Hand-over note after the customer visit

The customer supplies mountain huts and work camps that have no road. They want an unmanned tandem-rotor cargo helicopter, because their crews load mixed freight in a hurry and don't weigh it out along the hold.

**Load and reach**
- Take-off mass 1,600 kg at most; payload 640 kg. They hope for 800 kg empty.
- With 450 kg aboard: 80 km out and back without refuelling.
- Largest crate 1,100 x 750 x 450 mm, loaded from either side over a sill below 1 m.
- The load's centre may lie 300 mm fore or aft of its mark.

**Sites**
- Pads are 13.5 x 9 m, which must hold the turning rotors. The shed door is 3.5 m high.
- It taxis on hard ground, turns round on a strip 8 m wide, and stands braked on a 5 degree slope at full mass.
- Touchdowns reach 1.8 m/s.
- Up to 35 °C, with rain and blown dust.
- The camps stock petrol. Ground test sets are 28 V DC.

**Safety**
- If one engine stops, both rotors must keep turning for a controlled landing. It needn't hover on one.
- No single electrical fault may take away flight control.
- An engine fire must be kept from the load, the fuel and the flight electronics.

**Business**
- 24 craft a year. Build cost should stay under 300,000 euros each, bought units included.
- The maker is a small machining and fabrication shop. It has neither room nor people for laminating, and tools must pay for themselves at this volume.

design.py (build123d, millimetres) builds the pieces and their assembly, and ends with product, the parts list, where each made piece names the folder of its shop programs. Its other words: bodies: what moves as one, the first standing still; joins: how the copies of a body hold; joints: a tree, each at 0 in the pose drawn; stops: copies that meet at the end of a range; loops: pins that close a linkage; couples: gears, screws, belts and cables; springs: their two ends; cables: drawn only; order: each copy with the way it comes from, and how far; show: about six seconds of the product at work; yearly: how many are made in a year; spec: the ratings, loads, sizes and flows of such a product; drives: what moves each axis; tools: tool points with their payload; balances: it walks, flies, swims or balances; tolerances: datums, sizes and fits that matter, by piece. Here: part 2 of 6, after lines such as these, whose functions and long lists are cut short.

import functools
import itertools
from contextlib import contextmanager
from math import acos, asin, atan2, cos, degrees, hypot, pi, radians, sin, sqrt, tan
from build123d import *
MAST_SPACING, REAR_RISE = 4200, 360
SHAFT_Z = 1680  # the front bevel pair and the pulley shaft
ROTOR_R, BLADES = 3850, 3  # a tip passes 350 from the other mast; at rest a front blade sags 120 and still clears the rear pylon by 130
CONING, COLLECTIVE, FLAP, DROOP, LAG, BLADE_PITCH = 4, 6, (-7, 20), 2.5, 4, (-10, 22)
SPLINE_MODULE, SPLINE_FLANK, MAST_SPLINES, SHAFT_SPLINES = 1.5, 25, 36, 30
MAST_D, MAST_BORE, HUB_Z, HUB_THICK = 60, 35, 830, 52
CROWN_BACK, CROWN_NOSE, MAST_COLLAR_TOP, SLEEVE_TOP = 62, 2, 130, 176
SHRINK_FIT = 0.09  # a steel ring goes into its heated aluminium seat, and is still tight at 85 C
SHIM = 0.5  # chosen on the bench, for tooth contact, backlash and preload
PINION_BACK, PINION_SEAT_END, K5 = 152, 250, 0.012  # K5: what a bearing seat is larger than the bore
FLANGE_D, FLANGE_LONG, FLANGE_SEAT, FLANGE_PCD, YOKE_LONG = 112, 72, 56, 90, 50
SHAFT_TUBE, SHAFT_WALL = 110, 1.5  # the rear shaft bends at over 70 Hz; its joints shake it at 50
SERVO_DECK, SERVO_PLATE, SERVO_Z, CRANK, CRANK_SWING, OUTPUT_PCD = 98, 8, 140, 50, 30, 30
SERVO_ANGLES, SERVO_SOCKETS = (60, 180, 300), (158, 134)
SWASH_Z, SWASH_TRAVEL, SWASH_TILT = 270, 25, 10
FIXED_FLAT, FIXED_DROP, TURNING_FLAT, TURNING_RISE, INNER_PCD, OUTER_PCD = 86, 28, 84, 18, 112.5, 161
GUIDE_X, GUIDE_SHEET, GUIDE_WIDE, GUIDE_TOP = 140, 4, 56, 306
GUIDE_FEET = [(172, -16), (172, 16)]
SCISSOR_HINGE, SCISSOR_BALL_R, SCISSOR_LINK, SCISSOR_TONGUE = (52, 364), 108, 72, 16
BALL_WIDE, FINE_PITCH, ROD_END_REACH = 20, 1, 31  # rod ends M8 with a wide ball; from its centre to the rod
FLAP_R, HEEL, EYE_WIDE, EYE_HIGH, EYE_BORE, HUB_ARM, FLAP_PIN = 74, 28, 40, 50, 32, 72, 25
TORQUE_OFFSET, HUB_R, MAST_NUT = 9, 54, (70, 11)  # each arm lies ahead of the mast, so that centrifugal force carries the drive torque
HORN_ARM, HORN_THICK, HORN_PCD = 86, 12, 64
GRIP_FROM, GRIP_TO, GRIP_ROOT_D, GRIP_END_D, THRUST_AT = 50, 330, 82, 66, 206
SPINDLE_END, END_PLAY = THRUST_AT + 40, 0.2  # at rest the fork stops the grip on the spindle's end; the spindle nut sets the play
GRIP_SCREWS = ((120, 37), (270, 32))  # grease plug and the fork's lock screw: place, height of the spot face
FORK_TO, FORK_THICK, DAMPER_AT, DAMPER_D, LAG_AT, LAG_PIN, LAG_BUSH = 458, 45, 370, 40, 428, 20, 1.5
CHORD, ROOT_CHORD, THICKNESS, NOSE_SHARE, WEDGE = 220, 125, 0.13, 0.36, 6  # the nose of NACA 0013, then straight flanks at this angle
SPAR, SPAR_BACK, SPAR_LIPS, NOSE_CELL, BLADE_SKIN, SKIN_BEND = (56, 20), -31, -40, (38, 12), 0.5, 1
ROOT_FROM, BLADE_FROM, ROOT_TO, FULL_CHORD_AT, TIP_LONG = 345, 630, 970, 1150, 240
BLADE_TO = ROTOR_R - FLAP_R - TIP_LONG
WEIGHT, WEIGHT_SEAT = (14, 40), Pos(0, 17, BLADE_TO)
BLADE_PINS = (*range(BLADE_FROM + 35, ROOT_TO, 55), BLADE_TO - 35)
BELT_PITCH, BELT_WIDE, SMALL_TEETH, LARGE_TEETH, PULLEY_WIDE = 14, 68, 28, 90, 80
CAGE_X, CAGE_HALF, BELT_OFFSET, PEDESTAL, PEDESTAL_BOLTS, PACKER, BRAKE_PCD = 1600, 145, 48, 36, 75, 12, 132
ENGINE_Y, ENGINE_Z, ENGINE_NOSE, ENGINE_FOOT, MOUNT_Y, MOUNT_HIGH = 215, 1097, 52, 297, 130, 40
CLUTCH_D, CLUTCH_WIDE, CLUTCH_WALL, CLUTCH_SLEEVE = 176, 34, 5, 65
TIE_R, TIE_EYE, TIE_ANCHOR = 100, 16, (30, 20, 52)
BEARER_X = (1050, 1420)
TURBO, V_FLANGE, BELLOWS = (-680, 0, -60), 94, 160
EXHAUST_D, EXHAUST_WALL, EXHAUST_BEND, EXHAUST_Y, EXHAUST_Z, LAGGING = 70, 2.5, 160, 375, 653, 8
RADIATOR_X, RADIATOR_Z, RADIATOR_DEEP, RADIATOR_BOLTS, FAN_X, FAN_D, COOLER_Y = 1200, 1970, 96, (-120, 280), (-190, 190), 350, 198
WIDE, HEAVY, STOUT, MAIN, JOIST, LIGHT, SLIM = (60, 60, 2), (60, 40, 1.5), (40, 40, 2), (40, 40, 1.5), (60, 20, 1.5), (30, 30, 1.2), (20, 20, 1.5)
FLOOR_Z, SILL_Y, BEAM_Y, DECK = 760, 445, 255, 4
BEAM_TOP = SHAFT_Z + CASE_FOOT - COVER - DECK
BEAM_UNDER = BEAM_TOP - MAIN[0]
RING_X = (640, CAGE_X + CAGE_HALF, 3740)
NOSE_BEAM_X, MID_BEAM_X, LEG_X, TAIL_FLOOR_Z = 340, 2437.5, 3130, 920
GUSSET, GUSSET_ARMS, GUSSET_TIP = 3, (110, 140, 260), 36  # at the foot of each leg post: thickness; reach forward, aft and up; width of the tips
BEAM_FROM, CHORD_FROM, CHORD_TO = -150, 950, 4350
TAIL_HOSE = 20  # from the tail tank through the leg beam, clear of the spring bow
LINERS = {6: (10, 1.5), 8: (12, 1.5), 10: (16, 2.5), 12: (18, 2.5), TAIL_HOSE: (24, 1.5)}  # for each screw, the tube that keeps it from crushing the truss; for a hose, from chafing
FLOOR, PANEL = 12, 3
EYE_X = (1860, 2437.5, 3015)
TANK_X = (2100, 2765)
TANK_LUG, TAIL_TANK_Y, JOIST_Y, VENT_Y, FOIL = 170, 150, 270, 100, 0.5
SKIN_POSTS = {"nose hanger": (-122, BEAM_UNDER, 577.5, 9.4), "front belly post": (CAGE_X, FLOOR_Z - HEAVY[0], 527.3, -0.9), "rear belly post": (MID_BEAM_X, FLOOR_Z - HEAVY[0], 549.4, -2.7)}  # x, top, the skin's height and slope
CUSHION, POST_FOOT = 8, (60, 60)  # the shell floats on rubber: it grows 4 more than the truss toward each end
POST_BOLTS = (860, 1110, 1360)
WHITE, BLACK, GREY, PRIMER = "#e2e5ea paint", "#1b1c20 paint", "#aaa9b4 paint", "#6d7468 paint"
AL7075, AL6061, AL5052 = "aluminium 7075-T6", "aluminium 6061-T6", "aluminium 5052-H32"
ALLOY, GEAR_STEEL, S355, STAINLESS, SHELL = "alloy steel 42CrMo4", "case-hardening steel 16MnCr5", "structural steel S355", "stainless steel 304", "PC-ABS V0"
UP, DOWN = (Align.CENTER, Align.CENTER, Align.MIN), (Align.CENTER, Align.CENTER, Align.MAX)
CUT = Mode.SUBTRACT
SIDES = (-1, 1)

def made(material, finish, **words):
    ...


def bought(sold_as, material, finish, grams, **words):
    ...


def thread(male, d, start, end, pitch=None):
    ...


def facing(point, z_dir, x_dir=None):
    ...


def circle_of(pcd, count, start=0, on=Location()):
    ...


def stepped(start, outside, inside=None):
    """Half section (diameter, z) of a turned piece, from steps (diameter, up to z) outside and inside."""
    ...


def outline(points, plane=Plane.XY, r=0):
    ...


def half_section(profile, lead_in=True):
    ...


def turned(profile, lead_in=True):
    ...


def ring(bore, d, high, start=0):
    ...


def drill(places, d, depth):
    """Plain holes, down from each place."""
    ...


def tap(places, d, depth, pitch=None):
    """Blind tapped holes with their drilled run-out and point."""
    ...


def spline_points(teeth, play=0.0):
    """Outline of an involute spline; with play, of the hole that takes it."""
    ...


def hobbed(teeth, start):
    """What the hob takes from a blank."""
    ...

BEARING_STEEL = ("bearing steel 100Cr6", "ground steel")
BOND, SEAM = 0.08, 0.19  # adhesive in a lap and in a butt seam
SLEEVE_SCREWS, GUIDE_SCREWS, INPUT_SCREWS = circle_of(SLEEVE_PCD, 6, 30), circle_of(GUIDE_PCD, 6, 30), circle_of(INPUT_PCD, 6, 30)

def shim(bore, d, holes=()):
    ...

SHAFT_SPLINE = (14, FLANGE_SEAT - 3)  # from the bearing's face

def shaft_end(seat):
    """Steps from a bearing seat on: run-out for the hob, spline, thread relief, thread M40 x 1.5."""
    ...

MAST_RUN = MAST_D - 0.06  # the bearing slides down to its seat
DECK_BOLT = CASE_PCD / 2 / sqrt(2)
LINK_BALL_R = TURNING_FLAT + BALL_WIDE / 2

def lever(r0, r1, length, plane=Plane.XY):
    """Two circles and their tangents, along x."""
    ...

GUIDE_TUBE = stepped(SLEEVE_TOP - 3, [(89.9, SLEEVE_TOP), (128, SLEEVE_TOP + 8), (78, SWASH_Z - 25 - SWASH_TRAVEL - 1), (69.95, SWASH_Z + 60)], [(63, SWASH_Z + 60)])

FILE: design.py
@made(AL7075, "dark grey anodised")
def make_guide_tube():
    with BuildPart() as tube:
        revolve(half_section(GUIDE_TUBE), Axis.Z)
        drill([Pos(0, 0, SLEEVE_TOP + 8) * at for at in GUIDE_SCREWS], 6.6, 8)
    return tube.part


SWASH_BALL, SWASH_CUP, BALL_PLAY = (92, 70, 50), (104.96, 12), 0.06  # sphere, bore, height; outside, height


@made("phosphor bronze", "bronze")
def make_swash_ball():
    """Greased; it slides on the guide tube, and the swashplate tilts on it."""
    with BuildPart() as ball:
        Sphere(SWASH_BALL[0] / 2)
        Box(100, 100, SWASH_BALL[2], mode=Mode.INTERSECT)
        Cylinder(SWASH_BALL[1] / 2, SWASH_BALL[2], mode=CUT)
        chamfer(ball.edges().filter_by(GeomType.CIRCLE).group_by(SortBy.RADIUS)[0], 0.6)
    return ball.part


@made(AL7075, "dark grey anodised")
def make_swash_cup():
    """Two of them, face to face, enclose the ball."""
    with BuildPart() as cup:
        revolve(half_section(stepped(0, [SWASH_CUP])), Axis.Z)
        Sphere((SWASH_BALL[0] + BALL_PLAY) / 2, mode=CUT)
    return cup.part


FIXED_RING = stepped(-FIXED_DROP - 10, [(180, 10 - FIXED_DROP), (127, -8), (120, 7.8)], [(96, -12), (105, 7.8)])
FIXED_STUDS = [Rot(0, 0, a) * facing((FIXED_FLAT, 0, -FIXED_DROP), (1, 0, 0)) for a in (*SERVO_ANGLES, 0)]
INNER_SCREWS, OUTER_SCREWS = circle_of(INNER_PCD, 6, 30), circle_of(OUTER_PCD, 6, 30)


@made(AL7075, "aluminium")
def make_fixed_swash_ring():
    with BuildPart() as swash:
        revolve(half_section(FIXED_RING), Axis.Z)
        with Locations(*FIXED_STUDS):
            Box(80, 80, 10, align=UP, mode=CUT)
        tap(FIXED_STUDS, 8, 18)
        tap([Pos(0, 0, 7.8) * at for at in INNER_SCREWS], 4, 10)
    return swash.part


INNER_CLAMP = stepped(8, [(127, 16)], [(105.4, 12), (98, 16)])


@made(AL7075, "aluminium")
def make_inner_clamp_ring():
    with BuildPart() as clamp:
        revolve(half_section(INNER_CLAMP), Axis.Z)
        drill([Pos(0, 0, 16) * at for at in INNER_SCREWS], 4.3, 8)
    return clamp.part


TURNING_RING = stepped(-7.8, [(246, TURNING_RISE + 10)], [(150, 8), (140, TURNING_RISE + 10)])
TURNING_STUDS = [Rot(0, 0, 60 + 360 * k / BLADES) * facing((TURNING_FLAT, 0, TURNING_RISE), (1, 0, 0)) for k in range(BLADES)]
SCISSOR_STUD = facing((SCISSOR_BALL_R, BALL_WIDE / 2, TURNING_RISE), (0, -1, 0))


@made(AL7075, "aluminium")
def make_turning_swash_ring():
    with BuildPart() as swash:
        revolve(half_section(TURNING_RING), Axis.Z)
        with BuildSketch() as plan:
            Circle(88)
            with Locations((94, BALL_WIDE / 2 + 8)):
                Rectangle(48, 16)
            fillet(plan.vertices().filter_by(lambda v: 70 < v.X < 100 and v.Y > 5), 8.5)
            with PolarLocations(TURNING_FLAT + 10, BLADES, 60):
                Rectangle(20, 70, mode=CUT)
        extrude(amount=40, both=True, mode=Mode.INTERSECT)
        drill([*TURNING_STUDS, SCISSOR_STUD], 8, 17)
        tap([facing((0, 0, -7.8), (0, 0, -1), (1, 0, 0)) * at for at in OUTER_SCREWS], 4, 11)
    return swash.part


@made(AL6061, "aluminium")
def make_outer_clamp_ring():
    with BuildPart() as clamp:
        Cylinder(88, 3, align=DOWN)
        drill([Pos()], 142, 3)
        drill(OUTER_SCREWS, 4.5, 3)
    return clamp.part


GUIDE_PIN = stepped(-14, [(8, -3), (6.2, 0), (12, 72)])


@made(STAINLESS, "steel", threads=[thread(True, 8, -14, -3)])
def make_guide_pin():
    return turned(GUIDE_PIN)


GUIDE_SLOT, GUIDE_SLOT_FROM, GUIDE_FOOT_END = 18.3, 182, 186
GUIDE_ROLLER = stepped(-8, [(27, -4.5), (18, 4.5), (27, 8)], [(12.1, 8)])


@made("acetal (POM)", "white plastic")
def make_guide_roller():
    return turned(GUIDE_ROLLER)


@made(S355, "zinc steel")
def make_swash_guide():
    with BuildPart() as guide:
        inner = (GUIDE_X + GUIDE_SHEET, SERVO_DECK + GUIDE_SHEET)
        with BuildSketch(Plane.XZ) as side:
            Polygon((GUIDE_X, SERVO_DECK), (GUIDE_FOOT_END, SERVO_DECK), (GUIDE_FOOT_END, inner[1]), inner, (inner[0], GUIDE_TOP), (GUIDE_X, GUIDE_TOP), align=None)
            fillet(side.vertices().sort_by_distance((GUIDE_X, SERVO_DECK))[0], 3 * GUIDE_SHEET)
            fillet(side.vertices().sort_by_distance(inner)[0], 2 * GUIDE_SHEET)
        extrude(amount=GUIDE_WIDE / 2, both=True)
        with BuildSketch(Plane.YZ.offset(GUIDE_X)):
            with Locations((0, GUIDE_TOP)):
                SlotOverall(2 * (GUIDE_TOP - GUIDE_SLOT_FROM), GUIDE_SLOT, rotation=90)
        extrude(amount=GUIDE_SHEET, mode=CUT)
        drill([Pos(x, y, inner[1]) for x, y in GUIDE_FEET], 6.6, GUIDE_SHEET)
    return guide.part


def flap_frame(hand):
    """x runs along the blade."""
    return Pos(FLAP_R, hand * TORQUE_OFFSET, HUB_Z) * Rot(0, -CONING, 0)


SPAN = Rot(0, 90, 0)  # turned pieces of the head have z along the blade and the leading edge toward +y
HORN_BALL = (flap_frame(1) * SPAN * Rot(0, 0, COLLECTIVE) * Pos(0, HORN_ARM, GRIP_FROM + BALL_WIDE / 2)).position
LINK_LEAD = degrees(atan2(HORN_BALL.Y, HORN_BALL.X))
DRIVER_SCREW = facing((-44, -14, 0), (0, -1, 0))
DRIVER_DOG = Rot(0, 0, 180 - LINK_LEAD) * facing((39, 0, 0), (1, 0, 0))


@made(AL7075, "black anodised")
def make_scissor_driver():
    """A slit collar that is clamped on the mast; a dog screw in the mast's dimple sets its height and its angle to the hub. Turned over, it serves the rear rotor."""
    with BuildPart() as driver:
        with BuildSketch() as plan:
            Circle(39)
            with Locations((SCISSOR_HINGE[0] - 12, 0)):
                Rectangle(40, SCISSOR_TONGUE - 0.2)
            with Locations((-40, 0)):
                Rectangle(26, 28)
            fillet(plan.vertices().filter_by(lambda v: 30 < abs(v.X) < 39 and abs(v.Y) > 1), 3.2)
            Circle(MAST_RUN / 2, mode=CUT)
            with Locations((-42, 0)):
                Rectangle(30, 7, mode=CUT)
        extrude(amount=8, both=True)
        drill([facing((SCISSOR_HINGE[0], -8, 0), (0, -1, 0))], 8.05, 16)
        drill([DRIVER_SCREW], 6, 28)
        drill([DRIVER_SCREW], 6.6, 14)
        drill([DRIVER_DOG], 8, 12)
    return driver.part


@bought("dog-point set screw ISO 4028 M8 x 12, with a locking patch", "steel", "blackened steel", 3, threads=[thread(True, 8, -0.5, -8.5)])
def make_dog_screw():
    return turned(stepped(-12.5, [(5.5, -8.5), (8, -0.5)]))


def forked_link(length, forks, deep):
    """A bar along x with a pin hole at each end; an end is a fork (1) or a tongue (0)."""
    with BuildPart() as link:
        with BuildSketch() as plan:
            with Locations((length / 2, 0)):
                Rectangle(length + 14, 30)
            for x, way, fork in zip((0, length), SIDES, forks):
                with Locations(*[(x, y) for y in ((0,) if fork else (-15.9, 15.9))]):
                    RectangleRounded(2 * deep, SCISSOR_TONGUE, 3.2, mode=CUT)
        extrude(amount=7, both=True)
        drill([facing((x, -15, 0), (0, -1, 0)) for x in (0, length)], 8.05, 30)
    return link.part


@made(AL7075, "black anodised")
def make_upper_scissor_link():
    return forked_link(SCISSOR_LINK, (1, 1), 16)


@made(AL7075, "black anodised")
def make_lower_scissor_link():
    with BuildPart() as link:
        end = SCISSOR_LINK - ROD_END_REACH
        with Locations(((end - 8) / 2, 0)):
            Box(end + 8, SCISSOR_TONGUE - 0.2, 16)
        drill([facing((0, -8, 0), (0, -1, 0))], 8.05, 16)
        tap([facing((end, 0, 0), (1, 0, 0))], 8, 16)
    return link.part


@bought("shoulder screw ISO 7379 8 x 30, M6", "steel", "blackened steel", 18, threads=[thread(True, 6, -30.2, -41)])
def make_link_pin():
    return turned(stepped(-41, [(6, -30.2), (7.98, 0), (13, 5.5)]))


def link_rod(length):
    return stepped(0, [(16, length - 2 * ROD_END_REACH)])


def tapped_rod(profile, top_pitch=None):
    with BuildPart() as rod:
        revolve(half_section(profile), Axis.Z)
        tap([Rot(180, 0, 0)], 8, 14)
        tap([Pos(0, 0, profile[1][1])], 8, 14, top_pitch)
    return rod.part


PITCH_LINK = link_rod(hypot(hypot(HORN_BALL.X, HORN_BALL.Y) - LINK_BALL_R, HORN_BALL.Z - SWASH_Z - TURNING_RISE))
SERVO_ROD = link_rod(SWASH_Z - FIXED_DROP - SERVO_Z)


@made(AL7075, "black anodised")
def make_pitch_link():
    """Coarse thread below, fine above: a turn of the rod tracks the blade by 0.17 degrees."""
    return tapped_rod(PITCH_LINK, FINE_PITCH)


@made(AL7075, "black anodised")
def make_servo_rod():
    return tapped_rod(SERVO_ROD)


# ---------------------------------------------------------------- rotor head and blades
# Droop stop: a shoe that a spring holds between the spindle's heel and the hub cap. Over half of the rotor speed it flies out, and the blade flaps freely.
# It holds the resting blade above level, clear of the rear pylon. The flight computers set hover pitch while the rotors pass half speed, up or down:
# at a quarter of the lift the blades cone up off their shoes, which then swing freely.
SHOE_R, SHOE_AT, SHOE_PIN, SHOE_EYE, SHOE_NOSE, SHOE_TAIL = 46, -42, 6, 7.5, (11, 35), (4, 13)  # nose and tail: radius, length
SHOE_THICK, SHOE_STEP = MAST_NUT[1] - 0.2, (5.5, 4.5)
TO_MAST = degrees(asin((MAST_NUT[0] / 2 + SHOE_EYE) / SHOE_R) + asin((SHOE_NOSE[0] - SHOE_EYE) / SHOE_NOSE[1]))  # at rest its flank lies on the mast nut
SHOE_SWING = 180 - TO_MAST - degrees(acos((SHOE_R**2 + SHOE_TAIL[1] ** 2 - (MAST_NUT[0] / 2 + SHOE_TAIL[0]) ** 2) / (2 * SHOE_R * SHOE_TAIL[1])))  # in flight its tail
ARMS = [Rot(0, 0, 360 * k / BLADES) for k in range(BLADES)]


@made(AL7075, "dark grey anodised")
def make_rotor_hub():
    """Turned over, it serves the rear rotor."""
    with BuildPart() as hub:
        with BuildSketch() as plan:
            Circle(HUB_R)
            with Locations(*[arm * Pos((FLAP_R + 24) / 2, TORQUE_OFFSET) for arm in ARMS]):
                RectangleRounded(FLAP_R + 24, HUB_ARM, 6)
            fillet(plan.vertices().filter_by(lambda v: abs(hypot(v.X, v.Y) - HUB_R) < 0.01), 12)
            with Locations(*[arm * Pos(FLAP_R - HEEL + 40, TORQUE_OFFSET) for arm in ARMS]):
                RectangleRounded(80, EYE_WIDE + 0.2, 6.5, mode=CUT)
            Polygon(*spline_points(MAST_SPLINES, 0.04), align=None, mode=CUT)
        extrude(amount=HUB_THICK / 2, both=True)
        drill([arm * facing((FLAP_R, TORQUE_OFFSET + HUB_ARM / 2, 0), (0, 1, 0)) for arm in ARMS], FLAP_PIN, HUB_ARM)
        drill(circle_of(2 * SHOE_R, BLADES, SHOE_AT, Pos(0, 0, HUB_THICK / 2)), SHOE_PIN, HUB_THICK)
    return hub.part


@made(ALLOY, "blackened steel")
def make_droop_shoe():
    with BuildPart() as shoe:
        extrude(lever(SHOE_EYE, *SHOE_NOSE), SHOE_THICK)
        extrude(lever(SHOE_EYE, *SHOE_TAIL, Plane.XY.rotated((0, 0, 180))), SHOE_THICK)
        with Locations((SHOE_STEP[0] - 15, 0, SHOE_STEP[1])):
            Box(30, 30, SHOE_THICK, align=UP, mode=CUT)
        drill([Pos(0, 0, SHOE_STEP[1])], SHOE_PIN + 0.1, SHOE_STEP[1])
    return shoe.part


@bought("ISO8734 6x30", "steel", "steel", 7)
def make_shoe_pin():
    return turned(stepped(-30, [(SHOE_PIN, 0)]))


@bought("torsion spring, wire 0.8, 5 coils of 7.8, wound up 85 degrees to 45 N mm", "spring steel", "blackened steel", 0.6, flexible=True)
def make_shoe_spring():
    """The short leg presses on the shoe's step, the long one on the mast nut."""
    with BuildPart() as spring:
        with BuildLine() as path:
            coil = Helix(0.9, 0.9 * (5 + 97 / 360), 3.9)
            Line(SPRING_TIPS[0], coil @ 0)
            Line(coil @ 1, coil @ 1 + (coil % 1) * 26)
        with BuildSketch(Plane(SPRING_TIPS[0], z_dir=coil % 0)):
            Circle(0.4)
        sweep(path=path.wire())
    return spring.part


SPRING_TIPS = (Vector(3.9, -7.6, -7.6 * 0.9 / (7.8 * pi)), Vector(-26.3, 0.7, 5.7))
HUB_CAP = [(50, 0), (116, 0), (116, 6), (100, 13), (76, 16), (50, 16)]


@made(AL7075, "black anodised", threads=[thread(False, 50, 0, 16, 1.5)])
def make_hub_cap():
    """It jams the mast nut and holds the droop shoes down."""
    return turned(HUB_CAP)


FLAP_BOLT, LAG_BOLT = (stepped(-grip - 20, [(12, 0.5 - grip), (d - 0.02, 0), (34, 6)]) for d, grip in ((FLAP_PIN, HUB_ARM), (LAG_PIN, FORK_THICK)))


@made(ALLOY, "blackened steel", threads=[thread(True, 12, -HUB_ARM - 20, -HUB_ARM - 2.2)])
def make_flap_pin():
    return turned(FLAP_BOLT)


@made(ALLOY, "blackened steel", threads=[thread(True, 12, -FORK_THICK - 20, -FORK_THICK - 2.2)])
def make_lag_pin():
    return turned(LAG_BOLT)


@bought("large washer 13 x 30 x 3", "steel", "zinc steel", 13)
def make_flap_pin_washer():
    return ring(13, 30, 3)


HEEL_END = -round(HEEL * cos(radians(FLAP[1])), 1)  # between its stops the heel swings clear of the hub
SPINDLE = stepped(HEEL_END, [(62, 26), (35, GRIP_FROM + 26)])[:-2] + stepped(GRIP_FROM + 46, [(30, THRUST_AT + 15.5), (21.6, THRUST_AT + 19), (24, SPINDLE_END)])[:-1] + [(0, HEEL_END)]
SPINDLE_FILLET = 6


@made(ALLOY, "blackened steel", threads=[thread(True, 24, THRUST_AT + 19, SPINDLE_END, 1.5)])
def make_blade_spindle():
    """x points down. The two lands at the end of the heel stop the flapping; its top rests under the droop shoe."""
    with BuildPart() as spindle:
        revolve(half_section(SPINDLE), Axis.Z)
        fillet(spindle.edges().filter_by(GeomType.CIRCLE).filter_by(lambda e: abs(2 * e.radius - SPINDLE[2][0]) < 0.01).sort_by(Axis.Z)[0], SPINDLE_FILLET)
        with Locations(*[(0, side * (EYE_WIDE / 2 + 10), 0) for side in SIDES]):
            Box(70, 20, 2 * HEEL + 2, mode=CUT)
        with Locations(Pos(EYE_HIGH / 2 + 10, 0), Rot(0, DROOP, 0) * Pos(-HUB_THICK / 2 - 10, 0)):
            Box(20, 70, 2 * HEEL + 4, mode=CUT)
        for angle in FLAP:
            with Locations(Rot(0, angle, 0) * Pos(0, 0, -HEEL)):
                Box(80, 70, 10, align=DOWN, mode=CUT)
                with Locations(*[(0, side * EYE_WIDE / 2, 7) for side in SIDES]):
                    Box(80, 14, 20, align=DOWN, mode=CUT)  # room for the corners of the hub's slot
        drill([facing((0, EYE_WIDE / 2, 0), (0, 1, 0))], EYE_BORE, EYE_WIDE)
    return spindle.part


FORK_PILOT = (56.2, 2)  # diameter and length of the pilot that centres the fork and its shim in the grip's mouth
GRIP = [(GRIP_ROOT_D, GRIP_FROM), (GRIP_ROOT_D, GRIP_FROM + 30), (GRIP_END_D, GRIP_TO - 30), (GRIP_END_D, GRIP_TO),
        *stepped(GRIP_FROM, [(42, GRIP_FROM + 20), (36, THRUST_AT - 20), (37, THRUST_AT), (53, GRIP_TO - 44), (56.6, GRIP_TO - 38), (56, GRIP_TO - FORK_PILOT[1]), (FORK_PILOT[0], GRIP_TO)])[:-2][::-1]]
HORN_SCREWS = circle_of(HORN_PCD, 4)


@made(AL7075, GREY, threads=[thread(False, 56, GRIP_TO - 38, GRIP_TO - FORK_PILOT[1], 2)])
def make_blade_grip():
    with BuildPart() as grip:
        revolve(half_section(GRIP), Axis.Z)
        tap([facing((0, 0, GRIP_FROM), (0, 0, -1), (1, 0, 0)) * at for at in HORN_SCREWS], 6, 15)
        for (z, high), d in zip(GRIP_SCREWS, (8, 8.5)):
            seats = [facing((0, side * high, z), (0, side, 0)) for side in SIDES]
            drill([at * Pos(0, 0, 6) for at in seats], 18, 6)
            drill(seats, d, high)
    return grip.part


@made(AL7075, "dark grey anodised")
def make_pitch_horn():
    with BuildPart() as horn:
        extrude(lever(GRIP_ROOT_D / 2, 11, HORN_ARM), HORN_THICK)
        top = Pos(0, 0, HORN_THICK)
        drill([top], 38, HORN_THICK)
        drill([top * at for at in HORN_SCREWS], 6.6, HORN_THICK)
        drill([top * Pos(HORN_ARM, 0)], 8, HORN_THICK)
    return horn.part


FORK = stepped(SPINDLE_END + END_PLAY, [(52.9, GRIP_TO - 36), (56, GRIP_TO - 6), (52.9, GRIP_TO + SHIM - FORK_PILOT[1]), (FORK_PILOT[0] - 0.08, GRIP_TO + SHIM),
                                (GRIP_END_D, FORK_TO - 16)])[:-2] + [(50, FORK_TO), (0, FORK_TO), (0, SPINDLE_END + END_PLAY)]
FORK_GAP = SPAR[1] + 2 * LAG_BUSH + 0.1


@made(STAINLESS, "steel")
def make_fork_shim():
    """Chosen between 0.3 and 1.3, so that the fork is tight on its shoulder where its lock holes meet the grip's."""
    return shim(FORK_PILOT[0] + 0.1, GRIP_END_D)


@made(AL7075, GREY, threads=[thread(True, 56, GRIP_TO - 36, GRIP_TO - 6, 2)])
def make_blade_fork():
    with BuildPart() as fork:
        revolve(half_section(FORK), Axis.Z)
        with BuildSketch(Plane.XZ):
            with Locations((0, ROOT_FROM + 64)):
                RectangleRounded(FORK_GAP, 140, 6.5)
            with Locations(*[(side * (FORK_THICK / 2 + 15), GRIP_TO + 82) for side in SIDES]):
                RectangleRounded(30, 148, 14)
        extrude(amount=40, both=True, mode=CUT)
        for z, d in ((DAMPER_AT, 12), (LAG_AT, LAG_PIN)):
            drill([facing((FORK_THICK / 2, 0, z), (1, 0, 0))], d, FORK_THICK)
        seats = [facing((0, side * 25, GRIP_SCREWS[1][0]), (0, side, 0)) for side in SIDES]
        drill([at * Pos(0, 0, 3) for at in seats], 18, 3)
        tap(seats, 8, 13)
    return fork.part


def pin_holes(d, places=BLADE_PINS):
    drill([facing((20, 0, z), (1, 0, 0)) for z in places], d, 40)


@made(AL7075, WHITE)
def make_blade_root():
    with BuildPart() as root:
        with Locations((0, 0, ROOT_FROM)):
            Box(SPAR[1], SPAR[0], ROOT_TO - ROOT_FROM, align=UP)
        pin_holes(DAMPER_D, [DAMPER_AT])
        pin_holes(LAG_PIN + 2 * LAG_BUSH, [LAG_AT])
        pin_holes(10, BLADE_PINS[:-1])
    return root.part


# The blade leads and lags on its pin at half of the rotor speed. The damper in the root's tail gives 120 N m s against ground resonance
LAG_DAMPER = "elastomeric lag damper 12 x 40 x 20 with end stops, 1500 N/mm, loss factor 0.6"


@bought(LAG_DAMPER, "steel", "blackened steel", 60)
def make_lag_damper_ring():
    with BuildPart() as damper:
        with BuildSketch():
            Circle(DAMPER_D / 2 + 0.02)
            SlotArc(Edge.make_circle(LAG_AT - DAMPER_AT, Plane((DAMPER_AT - LAG_AT, 0, 0)), -LAG, LAG), 16.06, mode=CUT)
        extrude(amount=SPAR[1] / 2, both=True)
    return damper.part


@bought(LAG_DAMPER, "steel", "steel", 16)
def make_lag_damper_core():
    return ring(12.02, 16, FORK_GAP - 0.1, 0.05 - FORK_GAP / 2)


@bought("shoulder screw ISO 7379 12 x 45, M10", "steel", "blackened steel", 60, threads=[thread(True, 10, -FORK_THICK, -FORK_THICK - 16)])
def make_damper_bolt():
    return turned(stepped(-FORK_THICK - 16, [(10, -FORK_THICK), (11.98, 0), (18, 9)]))


def half_thickness(share):
    return 5 * THICKNESS * (0.2969 * sqrt(share) - 0.126 * share - 0.3516 * share**2 + 0.2843 * share**3 - 0.0965 * share**4)


def aerofoil(z, chord=CHORD, nose=CHORD / 4, fat=1.0, cut=None):
    """With cut, it ends square that far behind its nose."""
    side = [(fat * chord * half_thickness(s), nose - chord * s) for s in (NOSE_SHARE, 0.28, 0.2, 0.14, 0.09, 0.06, 0.04, 0.022, 0.01)]
    points, back = [*side, (0, nose), *[(-x, y) for x, y in side[::-1]]], nose - (cut or chord)
    half = max(side[0][0] - fat * (side[0][1] - back) * tan(radians(WEDGE)), 0.8)
    with BuildSketch(Plane.XY.offset(z)) as sketch:
        with BuildLine():
            for k in range(0, len(points) - 2, 2):
                ThreePointArc(*points[k : k + 3])
            Polyline(points[-1], (-half, back), (half, back), points[0])
        make_face()
    return sketch.sketch


def spar_cell(z, play=0.36):
    with BuildSketch(Plane.XY.offset(z)) as sketch:
        Rectangle(SPAR[1] + play, SPAR[0] + play)
    return sketch.sketch


SKIN_EDGE, TRAILING_EDGE = (CHORD * half_thickness(NOSE_SHARE), CHORD * (0.25 - NOSE_SHARE)), -0.75 * CHORD
TAB_FROM = SKIN_EDGE[1] - (SKIN_EDGE[0] - BLADE_SKIN - BOND / 2) / tan(radians(WEDGE))
SKIN_PLAN = [(SKIN_EDGE[1] - SEAM, BLADE_FROM), (SKIN_EDGE[1] - SEAM, BLADE_TO), (TRAILING_EDGE, BLADE_TO), (TRAILING_EDGE, FULL_CHORD_AT), (CHORD / 4 - ROOT_CHORD, BLADE_FROM)]


def on_wedge(y, depth=0):
    """The point of the blade's straight flank at y, or that deep under it."""
    return SKIN_EDGE[0] - (SKIN_EDGE[1] - y) * tan(radians(WEDGE)) - depth / cos(radians(WEDGE)), y


@made(AL6061, WHITE)
def make_rotor_blade():
    """The nose and spar. The whole blade balances at 26% of its chord and pulls 50 kN on its root bar: 1 MPa in the bond or, should that fail, 110 MPa under the six pins."""
    with BuildPart() as blade:
        extrude(aerofoil(BLADE_FROM, cut=CHORD / 4 - SPAR_LIPS), BLADE_TO - BLADE_FROM, dir=(0, 0, 1))
        rebate = [on_wedge(y, depth) for y, way in ((SKIN_EDGE[1], 1), (SPAR_LIPS - 1, -1)) for depth in (-1, BLADE_SKIN + BOND)[::way]]
        for side in SIDES:
            extrude(outline([(side * x, y) for x, y in rebate]), BLADE_TO, mode=CUT)
        extrude(outline(both_halves([(SPAR[1] / 2, SPAR_BACK), (SPAR[1] / 2, SPAR_LIPS - 1)])), BLADE_TO, mode=CUT)
        extrude(spar_cell(BLADE_FROM), BLADE_TO, mode=CUT)
        drill([Pos(0, NOSE_CELL[0], BLADE_TO)], NOSE_CELL[1], BLADE_TO)
        pin_holes(10)
    return blade.part


def blade_plan():
    extrude(outline(SKIN_PLAN, Plane.YZ), CHORD, both=True, mode=Mode.INTERSECT)


@made(AL5052, WHITE)
def make_right_blade_skin():
    """It lies in a rebate of the spar, and is bonded to the other skin along its bent tab."""
    with BuildPart() as skin:
        with BuildSketch() as section:
            knees = [on_wedge(TAB_FROM), on_wedge(TAB_FROM + BLADE_SKIN * tan(radians(WEDGE / 2)), BLADE_SKIN)]
            add(outline([on_wedge(0), knees[0], *[(x, -CHORD) for x, _ in knees], knees[1], on_wedge(0, BLADE_SKIN)]))
            for knee, r in zip(knees, (SKIN_BEND, SKIN_BEND + BLADE_SKIN)):
                fillet(section.vertices().sort_by_distance(knee)[0], r)
        extrude(amount=ROTOR_R)
        blade_plan()
    return skin.part


@made(AL5052, WHITE)
def make_left_blade_skin():
    with BuildPart() as skin:
        add(make_right_blade_skin())
        mirror(about=Plane.YZ, mode=Mode.REPLACE)
    return skin.part


@bought("two-part rigid polyurethane foam, 60 kg/m3", "foam", WHITE, 250)
def make_blade_foam():
    """Poured between the skins while the blade lies in its bonding jig; its open edge at the root is filled and painted."""
    with BuildPart() as core:
        extrude(outline(both_halves([(SPAR[1] / 2, SPAR_BACK), (SPAR[1] / 2, SPAR_LIPS), on_wedge(SPAR_LIPS, BLADE_SKIN), on_wedge(TAB_FROM + 4, BLADE_SKIN)])), ROTOR_R)
        blade_plan()
    return core.part


@made("PA12", WHITE)
def make_root_cuff():
    with BuildPart() as cuff:
        loft([aerofoil(FORK_TO + 6, 150, 44, 1.9, 92), aerofoil(BLADE_FROM, cut=ROOT_CHORD)], ruled=True)
        loft([aerofoil(FORK_TO + 18, 150, 41, 1.6, 88), aerofoil(BLADE_FROM - 10, 200, 50, 0.92, 115)], ruled=True, mode=CUT)
        extrude(spar_cell(FORK_TO), BLADE_FROM, mode=CUT)
    return cuff.part


@made("PA12", WHITE)
def make_tip_cap():
    with BuildPart() as tip:
        loft([aerofoil(BLADE_TO), aerofoil(BLADE_TO + TIP_LONG, 90, -75)], ruled=True)
        loft([aerofoil(BLADE_TO + 10, 182, 45, 0.95), aerofoil(BLADE_TO + TIP_LONG - 4, 62, -77, 0.8)], ruled=True, mode=CUT)
        drill([Pos(0, -50, BLADE_TO + 11)], 12, 11)  # lets the powder out
        extrude(spar_cell(BLADE_TO, 0), -70)
        pin_holes(10, BLADE_PINS[-1:])
        drill([WEIGHT_SEAT], WEIGHT[0] + 0.3, 70)
    return tip.part


@made("brass C360", "brass")
def make_balance_weight():
    """Cut between 10 and 70 long, so that each blade has the moment of the master blade."""
    return turned(stepped(-WEIGHT[1], [(WEIGHT[0], 0)]), False)


@bought("ISO8734 10x28", "steel", WHITE, 17)
def make_spar_pin():
    return turned(stepped(0, [(10, 28)]))


# ---------------------------------------------------------------- engines and shaft line
SMALL_R, LARGE_R = (teeth * BELT_PITCH / 2 / pi - 1.4 for teeth in (SMALL_TEETH, LARGE_TEETH))
BELT_CENTRES = hypot(ENGINE_Y, SHAFT_Z - ENGINE_Z)
ENGINE_X = [CAGE_X + side * BELT_OFFSET - ENGINE_NOSE for side in SIDES]
ENGINE = "turbocharged liquid-cooled three-cylinder petrol engine, 160 kW at 5400 rpm, 283 N m, with air filter, 28 V 4 kW starter-generator, control unit and crank encoder"
CAGE_SEAT = CAGE_HALF + 10
CROSS_X = PINION_SEAT_END + FLANGE_LONG + YOKE_LONG  # from a mast
CAGE_CROSS = CAGE_SEAT + FLANGE_LONG + YOKE_LONG
FRONT_SHAFT = CAGE_X - CAGE_CROSS - CROSS_X
REAR_RUN = MAST_SPACING - CROSS_X - CAGE_X - CAGE_CROSS
REAR_SHAFT, WELD_YOKE, SLIP_YOKE = hypot(REAR_RUN, REAR_RISE), 70, 210
BELT_WAYS = {side: Vector(0, side * ENGINE_Y, ENGINE_Z - SHAFT_Z) / BELT_CENTRES for side in SIDES}
TIE_SEATS = {side: way * TIE_R + (ENGINE_NOSE - TIE_EYE / 2, 0, 0) for side, way in BELT_WAYS.items()}
TIE_LONG = (FLOOR_Z - HEAVY[0] / 2 - ENGINE_Z) / BELT_WAYS[1].Z - TIE_R


@bought(ENGINE, "aluminium", "#8c9096 paint", 81000, threads=[thread(False, 12, tuple(p), tuple(p - Vector(28, 0, 0))) for p in TIE_SEATS.values()])
def make_engine():
    """The origin is on the crankshaft, at the output face."""
    with BuildPart() as engine:
        extrude(outline([(-75, -240), (75, -240), (140, -110), (140, 70), (80, 150), (88, 300), (70, 372), (-70, 372), (-88, 300), (-80, 150), (-140, 70), (-140, -110)], Plane.YZ.offset(-40), 20), -560)
        with Locations(facing((0, 0, 0), (-1, 0, 0))):
            Cone(125, 150, 70, align=UP)  # flywheel housing
        for y, z, r, long in ((-122, 250, 45, 420), (114, 235, 36, 420), (150, 110, 48, 200)):  # plenum, manifold, starter-generator
            with Locations(facing((-580, y, z), (1, 0, 0))):
                Cylinder(r, long, align=UP)
        with Locations(facing((-600, 0, 60), (-1, 0, 0))):
            Cylinder(78, 140, align=UP)  # turbocharger
        with Locations(TURBO):
            Cylinder(42, 90, align=UP)
            Cylinder(V_FLANGE / 2, 8, align=UP)
        drill([Pos(*TURBO) * Rot(180, 0, 0)], EXHAUST_D - 2 * EXHAUST_WALL, 30)
        for side in SIDES:
            extrude(outline([(side * y, z - ENGINE_FOOT) for y, z in ((60, 0), (MOUNT_Y + 30, 0), (MOUNT_Y + 30, 12), (78, 12), (78, 80), (60, 80))], Plane.YZ.offset(-50)), -530)
        drill([Pos(bearer - x, side * MOUNT_Y, 12 - ENGINE_FOOT) for bearer in BEARER_X for x in ENGINE_X for side in SIDES], 11, 12)
        bosses = [facing(p, (1, 0, 0)) for p in TIE_SEATS.values()]
        with Locations(*bosses):
            Cylinder(16, ENGINE_NOSE, align=DOWN)
        drill(bosses, 12, 28)
        drill([facing((0, 0, 0), (1, 0, 0))], 45.1, 520.05)
    return engine.part


CRANK_END = ENGINE_NOSE + PULLEY_WIDE / 2


@bought(ENGINE, "steel", "ground steel", 6500, threads=[thread(False, 12, CRANK_END, CRANK_END - 36)])
def make_engine_crankshaft():
    with BuildPart() as shaft:
        revolve(half_section(stepped(-520, [(45, 2), (56, CRANK_END - PULLEY_WIDE), (45, CRANK_END - 0.5)])), Axis.Z)
        drill([Pos(0, 0, CRANK_END)], 12, 36)
        with Locations((22, 0, ENGINE_NOSE + 2)):
            Box(8, 14, 70)  # key DIN 6885
    return shaft.part


def belt_pulley(teeth, r, bore, key=None, web=None):
    half = PULLEY_WIDE / 2
    with BuildPart() as pulley:
        with BuildSketch():
            Circle(r)
            with PolarLocations(r - 1.2, teeth):
                RegularPolygon(5, 6, rotation=30, mode=CUT)
        extrude(amount=half, both=True)
        with Locations((0, 0, half - 1.5), (0, 0, 1.5 - half)):
            Cylinder(r + 6, 3)
        if web:
            for side in SIDES:
                revolve(half_section([(web, side * half), (web + 16, side * 4), (2 * r - 40, side * 4), (2 * r - 22, side * half)], False), Axis.Z, mode=CUT)
            drill(circle_of(web / 2 + r - 12, 6, 0, Pos(0, 0, 4)), 76, 8)
        Cylinder(bore / 2, PULLEY_WIDE, mode=CUT)
        if key:
            with Locations((bore / 2 - 0.4, 0)):
                Box(8.2, key, PULLEY_WIDE, mode=CUT)
    return pulley.part


# An engine starts and idles with the rotors still. Both clutches lie ahead of the shaft line, so nothing can slip between the rotors. Drawn engaged
CLUTCH = "centrifugal clutch with toothed belt pulley 14M of 28 teeth on its own bearings, bore 45 with keyway; free under 1800 rpm, 560 N m at 4800"

@bought(CLUTCH, "steel", "blackened steel", 4600)
def make_engine_pulley():
    with BuildPart() as pulley:
        add(belt_pulley(SMALL_TEETH, SMALL_R, CLUTCH_SLEEVE))
        back, rim = PULLEY_WIDE / 2, PULLEY_WIDE / 2 + CLUTCH_WIDE
        add(turned(stepped(back, [(CLUTCH_D, rim)], [(CLUTCH_SLEEVE, back + CLUTCH_WALL), (CLUTCH_D - 2 * CLUTCH_WALL, rim)]), False))
    return pulley.part


@bought(CLUTCH, "steel", "zinc steel", 3000)
def make_clutch_hub():
    """With its three shoes. It slides onto the crankshaft's key, and the end screw clamps it against the shoulder."""
    with BuildPart() as hub:
        half, rim = PULLEY_WIDE / 2, PULLEY_WIDE / 2 + CLUTCH_WIDE
        revolve(half_section(stepped(-half, [(CLUTCH_SLEEVE - 0.04, half + CLUTCH_WALL + 1), (CLUTCH_D - 2 * CLUTCH_WALL - 0.04, rim - 1)], [(45.03, half), (58, rim - 1)])), Axis.Z)
        with Locations((45 / 2 - 0.4, 0)):
            Box(8.2, 14.03, PULLEY_WIDE, mode=CUT)
        with Locations((0, 0, half)), PolarLocations(CLUTCH_D / 2 - 20, 3):
            Box(50, 8, CLUTCH_WIDE, align=UP, mode=CUT)
    return hub.part


@bought("shaft end washer 13 x 56 x 5", "steel", "blackened steel", 90)
def make_end_washer():
    return ring(13, 56, 5)


PULLEY_SCREWS = circle_of(139, 3, 60, Pos(0, 0, PULLEY_WIDE / 2))


@bought("toothed belt pulley 14M, 90 teeth, hard-anodised aluminium, bore 125 with keyway and shoulder", "aluminium", "aluminium", 7200,
        threads=[thread(False, 6, tuple(at.position), tuple(at.position - Vector(0, 0, 18))) for at in PULLEY_SCREWS])
def make_shaft_pulley():
    with BuildPart() as pulley:
        add(belt_pulley(LARGE_TEETH, LARGE_R, 125 - SHRINK_FIT, 16, 152))
        add(ring(114, 150, 3, -PULLEY_WIDE / 2 - 3))
        drill(PULLEY_SCREWS, 6, 18)
    return pulley.part


@bought("extra large washer ISO 7094 M6, 6.6 x 22 x 2", "steel", "zinc steel", 5)
def make_retaining_washer():
    return ring(6.6, 22, 2)


@bought("toothed belt 14M with carbon cords, 14 mm pitch, 68 wide, 2100 long", "rubber", "black rubber", 1150)
def make_drive_belt():
    with BuildPart() as belt:
        extrude(lever(LARGE_R + 4, SMALL_R + 4, BELT_CENTRES), BELT_WIDE / 2, both=True)
        extrude(lever(LARGE_R, SMALL_R, BELT_CENTRES), BELT_WIDE / 2, both=True, mode=CUT)
    return belt.part


@bought("turnbuckle with left and right hand rod ends M12 and lock nuts, 20 kN", "steel", "zinc steel", 520)
def make_belt_tie():
    """Two in a V draw each engine down on its rubber mounts: they set the belt's tension and line, and take its pull, along and across."""
    with BuildPart() as tie:
        with Locations(facing((TIE_LONG / 2, 0, 0), (1, 0, 0))):
            Cylinder(6, TIE_LONG - 24)
        with BuildSketch(Plane.YZ.offset(40)):
            RegularPolygon(9.5, 6, major_radius=False)
        extrude(amount=TIE_LONG - 80)
        with Locations((0, 0), (TIE_LONG, 0)):
            Cylinder(16, TIE_EYE)
            Cylinder(6.02, TIE_EYE, mode=CUT)
    return tie.part


@made(S355, PRIMER)
def make_tie_anchor():
    with BuildPart() as anchor:
        Box(*TIE_ANCHOR)
        drill([facing((0, TIE_ANCHOR[1] / 2, 0), (0, 1, 0))], 12, TIE_ANCHOR[1])
    return anchor.part


@bought("sprag freewheel with its own ball bearings, 55 x 125 x 80, 2600 N m, keyed inside and outside", *BEARING_STEEL, 4600)
def make_freewheel():
    with BuildPart() as clutch:
        Cylinder(62.5, PULLEY_WIDE)
        with Locations((62, 0)):
            Box(8, 16, 70)
        Cylinder(27.5, PULLEY_WIDE, mode=CUT)
        with Locations((27.5, 0)):
            Box(8.6, 16, PULLEY_WIDE, mode=CUT)
    return clutch.part


KEY = (63, 16, 10)  # DIN 6885 A
HALF_SHAFT = stepped(0, [(64, BELT_OFFSET - PULLEY_WIDE / 2), (55, CAGE_HALF - 11), *shaft_end(CAGE_SEAT)])[1:-1]
PULLEY_SHAFT = [(d, -z) for d, z in HALF_SHAFT[::-1]] + HALF_SHAFT


@made(ALLOY, "ground steel", threads=[thread(True, 40, *(side * (CAGE_SEAT + FLANGE_SEAT + z) for z in (1, 13)), 1.5) for side in SIDES])
def make_pulley_shaft():
    with BuildPart() as shaft:
        revolve(half_section(PULLEY_SHAFT), Axis.Z)
        for start in (CAGE_SEAT + SHAFT_SPLINE[0], -CAGE_SEAT - SHAFT_SPLINE[1]):
            extrude(hobbed(SHAFT_SPLINES, start), SHAFT_SPLINE[1] - SHAFT_SPLINE[0], mode=CUT)
        with BuildSketch(Plane.YZ.offset(21.5)):
            with Locations((0, BELT_OFFSET), (0, -BELT_OFFSET)):
                SlotOverall(*KEY[:2], rotation=90)
        extrude(amount=KEY[2], mode=CUT)
    return shaft.part


@bought("parallel key DIN 6885 A 16 x 10 x 63", "steel C45", "steel", 75)
def make_parallel_key():
    with BuildPart() as key:
        with BuildSketch(Plane.YZ.offset(21.5)):
            SlotOverall(*KEY[:2], rotation=90)
        extrude(amount=KEY[2])
    return key.part


PULLEY_SPACER = stepped(BELT_OFFSET + PULLEY_WIDE / 2, [(63, CAGE_HALF - 10)], [(55.2, CAGE_HALF - 10)])


@made(S355, "zinc steel")
def make_pulley_spacer():
    return turned(PULLEY_SPACER)


DRIVE_FLANGE = stepped(0, [(60, FLANGE_SEAT - 6), (76, FLANGE_LONG - 14), (FLANGE_D, FLANGE_LONG)], [(42, FLANGE_SEAT), (66, FLANGE_LONG)])
FLANGE_SCREWS = circle_of(FLANGE_PCD, 4, 45)


@made(ALLOY, "blackened steel")
def make_drive_flange():
    with BuildPart() as flange:
        revolve(half_section(DRIVE_FLANGE), Axis.Z)
        extrude(outline(spline_points(SHAFT_SPLINES, 0.04)), FLANGE_LONG, mode=CUT)
        drill([Pos(0, 0, FLANGE_LONG) * at for at in FLANGE_SCREWS], 10, 14)
    return flange.part


U_JOINT = "universal joint with flange yoke and weld or slip yoke for tube 110 x 1.5, 2400 N m"


def yoke_ears(turn, reach):
    with BuildSketch() as ear:
        Circle(21)
        with Locations((0, reach / 2)):
            Rectangle(42, abs(reach))
        Circle(13.5, mode=CUT)
    return [turn * Location(Plane.YZ.offset(x)) * ear.face() for x in (-46, 32)]


@bought(U_JOINT, "steel", "blackened steel", 900)
def make_flange_yoke():
    """The origin is the middle of the cross."""
    with BuildPart() as yoke:
        revolve(half_section(stepped(-YOKE_LONG - 2, [(65.94, -YOKE_LONG), (FLANGE_D, 9 - YOKE_LONG)])), Axis.Z)
        extrude(yoke_ears(Rot(), 5 - YOKE_LONG), 14)
        drill([Pos(0, 0, 9 - YOKE_LONG) * at for at in FLANGE_SCREWS], 10.5, 9)
    return yoke.part


@bought(U_JOINT, "steel", "steel", 500)
def make_joint_cross():
    with BuildPart() as cross:
        Box(40, 40, 34)
        with Locations(Rot(90, 0, 0), Rot(0, 90, 0)):
            Cylinder(13.48, 92)
            Cylinder(16, 63.9)
    return cross.part


def tube_yoke(long, neck=()):
    spigot = SHAFT_TUBE - 2 * SHAFT_WALL - 0.1
    with BuildPart() as yoke:
        revolve(half_section([(0, 44), (102, 44), (102, 50), (SHAFT_TUBE, 56), *neck, (SHAFT_TUBE, long), (spigot, long), (spigot, long + 14), (spigot - 6, long + 14), (spigot - 10, long - 18), (0, long - 18)], False), Axis.Z)
        extrude(yoke_ears(Rot(0, 0, 90), 48), 14)
        drill([Pos(0, 0, long)], 4, long - 44)
    return yoke.part


@bought(U_JOINT, S355, "blackened steel", 1100)
def make_weld_yoke():
    return tube_yoke(WELD_YOKE)


@bought(U_JOINT, S355, "blackened steel", 2600)
def make_slip_yoke():  # its spline slides 15 each way, for the truss's tolerance and flexing; one piece
    return tube_yoke(SLIP_YOKE, [(72, 66), (72, 140), (80, 140), (80, 170), (SHAFT_TUBE, 186)])


def round_tube(d, wall, length):
    return ring(d - 2 * wall, d, length)


@made(S355, BLACK)
def make_front_shaft_tube():
    return round_tube(SHAFT_TUBE, SHAFT_WALL, FRONT_SHAFT - WELD_YOKE - SLIP_YOKE)


@made(S355, BLACK)
def make_rear_shaft_tube():
    return round_tube(SHAFT_TUBE, SHAFT_WALL, REAR_SHAFT - WELD_YOKE - SLIP_YOKE)


PEDESTAL_HIGH = SHAFT_Z - BEAM_UNDER - PACKER
BRAKE_SCREWS = circle_of(BRAKE_PCD, 4, 45)


@made(AL7075, "aluminium")
def make_bearing_pedestal():
    """z runs outward along the shaft, and x points down."""
    with BuildPart() as pedestal:
        extrude(outline([(PEDESTAL_HIGH, -100), (PEDESTAL_HIGH, 100), (-62, 58), (-62, -58)], r=10), PEDESTAL / 2, both=True)
        drill([Pos(0, 0, PEDESTAL / 2)], 80, PEDESTAL)
        drill([Pos(0, 0, 10)], 90, PEDESTAL)
        tap([Pos(0, 0, PEDESTAL / 2) * at for at in BRAKE_SCREWS], 8, 18)
        tap([facing((PEDESTAL_HIGH, side * PEDESTAL_BOLTS, 0), (1, 0, 0)) for side in SIDES], 12, 24)
    return pedestal.part


@made(AL6061, "aluminium")
def make_pedestal_packer():
    """With the front one drawn out and the front shaft pushed back, a belt passes round the pedestal."""
    return plate((PEDESTAL - 1, 190), PACKER, [([Pos(0, side * PEDESTAL_BOLTS) for side in SIDES], 13)])


BRAKE = "electromagnetic rotor brake 28 V 45 W, 120 N m, applied by current"


@bought(BRAKE, "steel", "blackened steel", 2400)
def make_rotor_brake_stator():
    with BuildPart() as stator:
        revolve(half_section(stepped(0, [(150, 32)], [(70, 18), (118, 25), (84, 32)])), Axis.Z)
        drill([Pos(0, 0, 32) * at for at in BRAKE_SCREWS], 9, 32)
    return stator.part


@bought(BRAKE, "steel", "steel", 400)
def make_rotor_brake_disc():
    return turned(stepped(18.3, [(114, 24.7), (78, 38)], [(59.94, 38)]))  # shrunk on: it holds 400 N m


@bought("rubber engine mount 50 x 40, 70 Shore A, with two studs M10 x 26", "rubber NR", "black rubber", 170, threads=[thread(True, 10, 0, -26), thread(True, 10, MOUNT_HIGH, MOUNT_HIGH + 26)])
def make_engine_mount():
    return turned(stepped(-26, [(10, 0), (50, MOUNT_HIGH), (10, MOUNT_HIGH + 26)]))


def bent_tube(corners, d, wall, r):
    with BuildPart() as tube:
        with BuildLine() as path:
            points = [Vector(p) for p in corners]
            start = points[0]
            for a, b, c in zip(points, points[1:], points[2:]):
                into, out = (b - a).normalized(), (c - b).normalized()
                short = r * tan(radians(into.get_angle(out) / 2))
                Line(start, b - into * short)
                start = TangentArc(b - into * short, b + out * short, tangent=into) @ 1
            Line(start, points[-1])
        with BuildSketch(Plane(points[0], z_dir=points[1] - points[0])):
            Circle(d / 2)
            Circle(d / 2 - wall, mode=CUT)
        sweep(path=path.wire())
    return tube.part


@bought("insulated exhaust bellows 70 with a V-band clamp and gasket above and a band clamp below, 950 C, 15 of offset", "stainless steel 304", "steel", 650)
def make_exhaust_bellows():
    """It takes the engine's rocking and the 12 by which the hot pipe grows."""
    return turned(stepped(-BELLOWS - 30, [(78, -BELLOWS + 6), (96, -20), (76, -8), (104, 8)], [(EXHAUST_D, -BELLOWS), (EXHAUST_D - 2 * EXHAUST_WALL, 0), (V_FLANGE, 8)]))


def exhaust_path(side):
    x = ENGINE_X[side > 0] + TURBO[0]
    return [(x, side * ENGINE_Y, ENGINE_Z + TURBO[2] - BELLOWS), (x, side * ENGINE_Y, EXHAUST_Z), (1600, side * EXHAUST_Y, EXHAUST_Z), (2660, side * EXHAUST_Y, EXHAUST_Z), (2705, side * 650, 585)]


@made(STAINLESS, BLACK)
def make_left_exhaust_pipe():
    return bent_tube(exhaust_path(-1), EXHAUST_D, EXHAUST_WALL, EXHAUST_BEND)


@made(STAINLESS, BLACK)
def make_right_exhaust_pipe():
    return bent_tube(exhaust_path(1), EXHAUST_D, EXHAUST_WALL, EXHAUST_BEND)


def lagging(side):
    start, *corners, end = (Vector(p) for p in exhaust_path(side))
    return bent_tube([start - (0, 0, 34), *corners, end + (corners[-1] - end).normalized()], EXHAUST_D + 2 * LAGGING, LAGGING - 0.05, EXHAUST_BEND)


JACKET = "exhaust jacket, 8 of microporous insulation in stainless foil, 950 C, laced on with wire"


@bought(JACKET, "stainless steel 304", BLACK, 1900)
def make_left_exhaust_jacket():
    return lagging(-1)


@bought(JACKET + ", right", "stainless steel 304", BLACK, 1900)
def make_right_exhaust_jacket():
    return lagging(1)


CLIP_RISE, CLIP_BOLT = FLOOR_Z - HEAVY[0] - EXHAUST_Z, 56


@bought("stainless pipe clip for 86", "stainless steel 304", "steel", 110)
def make_exhaust_clip():
    with BuildPart() as clip:
        with BuildSketch(Plane.YZ):
            with Locations((CLIP_BOLT, CLIP_RISE - 2)):
                Rectangle(24, 4)
            for wide, mode in ((EXHAUST_D + 2 * LAGGING + 6, Mode.ADD), (EXHAUST_D + 2 * LAGGING + 0.06, CUT)):
                Circle(wide / 2, mode=mode)
                Rectangle(wide, CLIP_RISE, align=(Align.CENTER, Align.MIN), mode=mode)
        extrude(amount=12, both=True)
        drill([Pos(0, CLIP_BOLT, CLIP_RISE)], 9, 4)
    return clip.part


RADIATOR_HALF = BEAM_Y - MAIN[1] / 2
RADIATOR_SEATS = [(x, side * RADIATOR_HALF, BEAM_UNDER + REAR_RISE + MAIN[0] / 2 - RADIATOR_Z) for x in RADIATOR_BOLTS for side in SIDES]


def inserts(seats, d, depth):
    """Threads that run inward along y from each seat."""
    return [thread(False, d, (x, y, z), (x, y - depth * y / abs(y), z)) for x, y, z in seats]


@bought("radiator, oil cooler and intercooler pack with two fused brushless fans 350, each 28 V 2200 W", "aluminium", "black anodised", 18500, threads=inserts(RADIATOR_SEATS, 8, 18))
def make_cooling_pack():
    """3 m3/s go in at the roof grille and out through the belly and exhaust tunnels. They carry 180 kW; a loaded hover gives off 165."""
    with BuildPart() as pack:
        Box(780, 2 * RADIATOR_HALF - 6, RADIATOR_DEEP)
        with Locations(*[(x, 0, -RADIATOR_DEEP / 2) for x in FAN_X]):
            Cylinder(FAN_D / 2 + 5, 30, align=DOWN)
            Cylinder(FAN_D / 2, 30, align=DOWN, mode=CUT)
            Cylinder(66, 80, align=DOWN)
            with PolarLocations(120, 7):
                Box(114, 5, 30, align=DOWN)
        with Locations(*[facing(p, (0, p[1], 0)) for p in RADIATOR_SEATS]):
            Cylinder(13, 30, align=DOWN)
        drill([facing(p, (0, p[1], 0)) for p in RADIATOR_SEATS], 8, 18)
    return pack.part


INNER_Y = SILL_Y - HEAVY[1] / 2
BAY_Y, SHIELD_Y = JOIST_Y - JOIST[1] / 2, JOIST_Y + JOIST[1] / 2
TANK_SEATS = [(way * TANK_LUG, side * BAY_Y, 0) for way in SIDES for side in SIDES]


@bought("crash-resistant fuel cell 34 l in its case, with pump 28 V 60 W, normally closed shut-off valve, vent riser and level sender", "aluminium", "#3a3d42 paint", 5000, threads=inserts(TANK_SEATS, 8, 20))
def make_floor_fuel_tank():
    with BuildPart() as tank:
        with Locations((0, 0, 18)):
            Box(590, 2 * BAY_Y - 20, 122, align=DOWN)
        fillet(tank.edges(), 24)
        with Locations((TANK_LUG, 0), (-TANK_LUG, 0)):
            Box(44, 2 * BAY_Y, 30)
        drill([facing(p, (0, p[1], 0)) for p in TANK_SEATS], 8, 20)
    return tank.part


TAIL_SEATS = [(0, side * TAIL_TANK_Y, z) for side in SIDES for z in (TAIL_FLOOR_Z - HEAVY[0] / 2, BEAM_UNDER - HEAVY[0] / 2)]


@bought("crash-resistant fuel cell 115 l in its case, with dry-break filler, vent valve and level sender", "aluminium", "#3a3d42 paint", 7800, threads=[thread(False, 8, p, (20, *p[1:])) for p in TAIL_SEATS])
def make_tail_fuel_tank():
    with BuildPart() as tank:
        extrude(outline([(0, 850), (0, BEAM_UNDER + 20), (460, BEAM_UNDER + 20), (460, 980)], Plane.XZ, 24), 205, both=True)
        with Locations(facing((0, 0, 1420), (-1, 0, 0))):
            Cylinder(32, 50, align=UP)  # the filler looks into the hold
        extrude(outline([(-160, 980), (160, 980), (160, 1360), (-160, 1360)], Plane.YZ, 40), -4)  # the bladder comes out behind this cover
        drill([facing(p, (-1, 0, 0)) for p in TAIL_SEATS], 8, 20)
    return tank.part


# ---------------------------------------------------------------- truss
def box_tube(section, length, start=0, end=0, along_y=(), along_z=()):
    """Along x, mitred in its xy plane; holes for liners as (x, screw). Without any it has a vent, since welding closes it."""
    wide, high, wall = section
    with BuildPart() as tube:
        with BuildSketch(Plane.YZ):
            RectangleRounded(wide, high, 2 * wall)
            RectangleRounded(wide - 2 * wall, high - 2 * wall, wall, mode=CUT)
        extrude(amount=length / 2 + wide, both=True)
        extrude(outline([(way * length / 2 + y * tan(radians(mitre)), y) for way, mitre in zip(SIDES, (start, end)) for y in (-way * wide, way * wide)]), high, both=True, mode=Mode.INTERSECT)
        for x, screw in along_y:
            drill([facing((x, wide / 2, 0), (0, 1, 0))], LINERS[screw][0] + 0.2, wide)
        for x, screw in along_z:
            drill([Pos(x, 0, high / 2)], LINERS[screw][0] + 0.2, high)
        if not along_y and not along_z:
            drill([Pos(0, 0, high / 2)], 4 if high < 50 else 6, high)
    return tube.part


def brace(section, gap, run):
    """A tube that spans the gap between two parallel faces and moves along them by run."""
    mitre = degrees(atan2(run, gap))
    return dict(section=section, length=hypot(gap, run), start=mitre, end=mitre)


def either_side(screw, *places):
    return [(side * x, screw) for x in places for side in SIDES]


CHORD_UNDER = BEAM_UNDER + REAR_RISE
WEB_GAP, WEB_INSET, PLAN_INSET = CHORD_UNDER - BEAM_TOP, 30, 30
WEBS = {"front web": (RING_X[0], RING_X[1], 3), "spine web": (LEG_X, RING_X[1], 3), "tail web": (LEG_X, RING_X[2], 2)}  # from a foot on the top beam, to, bays
SILL_FROM, SILL_TO, BEAM_TO = NOSE_BEAM_X - 20, LEG_X + WIDE[1] / 2, RING_X[2] + 20
SILL_X, CHORD_X = (SILL_FROM + SILL_TO) / 2, (CHORD_FROM + CHORD_TO) / 2
PLAN_PITCH = (RING_X[2] - RING_X[1]) / 4
POST_Z = (FLOOR_Z + BEAM_UNDER) / 2
TIE_Y, RAMP_BOLTS, FIREWALL_BOLTS = BEAM_Y - MAIN[1] / 2, 180, 170
JOISTS = {"front joist": (RING_X[1] + HEAVY[1] / 2, MID_BEAM_X - HEAVY[1] / 2), "rear joist": (MID_BEAM_X + HEAVY[1] / 2, LEG_X - WIDE[1] / 2)}
STRUTS = {  # foot and head (x, half width, z)
    "nose strut": ((NOSE_BEAM_X + 5, SILL_Y, FLOOR_Z), (-DECK_BOLT, BEAM_Y, BEAM_UNDER)),
    "deck strut": ((NOSE_BEAM_X, SILL_Y - 60, FLOOR_Z), (DECK_BOLT, BEAM_Y, BEAM_UNDER)),
    "nose stay": ((NOSE_BEAM_X, BEAM_Y - MAIN[1], FLOOR_Z), (RING_X[0] - 4, BEAM_Y - MAIN[1], BEAM_UNDER - HEAVY[0])),
    "tail strut": ((RING_X[2], BEAM_Y, TAIL_FLOOR_Z), (MAST_SPACING + 60, BEAM_Y, CHORD_UNDER)),
}
UPSWEEP = ((SILL_TO, FLOOR_Z - HEAVY[0] / 2), (RING_X[2] - 20, TAIL_FLOOR_Z - HEAVY[0] / 2))
TUBES = {
    "sill": dict(section=HEAVY, length=SILL_TO - SILL_FROM, along_y=[(x - SILL_X, 8) for x in EYE_X], along_z=[(x + way * TANK_LUG - SILL_X, 12) for x in TANK_X for way in SIDES]),  # the driver reaches the tanks' screws through it
    "floor beam": dict(section=HEAVY, length=2 * INNER_Y, along_y=either_side(8, EXHAUST_Y - CLIP_BOLT), along_z=either_side(12, VENT_Y)),
    "leg beam": dict(section=WIDE, length=2 * (INNER_Y - GUSSET), along_z=[*either_side(12, VENT_Y), (0, TAIL_HOSE)]),
    "tail floor beam": dict(section=HEAVY, length=2 * SILL_Y + HEAVY[1], along_z=either_side(8, TAIL_TANK_Y)),
    "upsweep": brace(STOUT, *(b - a for a, b in zip(*UPSWEEP))) | dict(along_y=either_side(6, RAMP_BOLTS)),
    "door post": dict(section=MAIN, length=BEAM_UNDER - FLOOR_Z, along_z=[(z - POST_Z, 6) for z in POST_BOLTS]),
    "leg post": dict(section=STOUT, length=BEAM_UNDER - FLOOR_Z),
    "tail post": dict(section=MAIN, length=BEAM_UNDER - TAIL_FLOOR_Z, along_z=[(z - (TAIL_FLOOR_Z + BEAM_UNDER) / 2, 6) for z in POST_BOLTS[1:]]),
    "ring beam": dict(section=HEAVY, length=2 * INNER_Y, along_z=either_side(8, TAIL_TANK_Y)),
    "middle ring beam": dict(section=(*HEAVY[:2], 2), length=2 * INNER_Y, along_y=either_side(12, PEDESTAL_BOLTS), along_z=either_side(6, FIREWALL_BOLTS)),  # thicker: it takes the pull of the belts
    "cage beam": dict(section=MAIN, length=2 * BEAM_Y + MAIN[1], along_y=either_side(12, PEDESTAL_BOLTS)),
    "top beam": dict(section=MAIN, length=BEAM_TO - BEAM_FROM),
    "spine chord": dict(section=MAIN, length=CHORD_TO - CHORD_FROM, along_z=[(RADIATOR_X + x - CHORD_X, 8) for x in RADIATOR_BOLTS]),
    "spine post": dict(section=LIGHT, length=WEB_GAP),
    "cross tie": dict(section=MAIN, length=2 * TIE_Y, along_z=either_side(6, FIREWALL_BOLTS)),
    "deck beam": dict(section=STOUT, length=2 * TIE_Y, along_y=either_side(10, DECK_BOLT) + either_side(8, COOLER_Y)),
    "plan brace": brace(LIGHT, 2 * TIE_Y, PLAN_PITCH - 2 * PLAN_INSET),
}


def web_nodes(name):
    """Where the diagonals meet, below and above in turn; they keep clear of the spine posts."""
    start, end, bays = WEBS[name]
    end -= 15 * (1 if end > start else -1)
    return [start + (end - start) * k / bays for k in range(bays + 1)]


TUBES |= {name: dict(section=JOIST, length=b - a, along_z=[(x + way * TANK_LUG - (a + b) / 2, 8) for way in SIDES]) for x, (name, (a, b)) in zip(TANK_X, JOISTS.items())}
TUBES |= {name: dict(section=SLIM, length=top - skin - CUSHION - PANEL, start=slope) for name, (_, top, skin, slope) in SKIN_POSTS.items()}
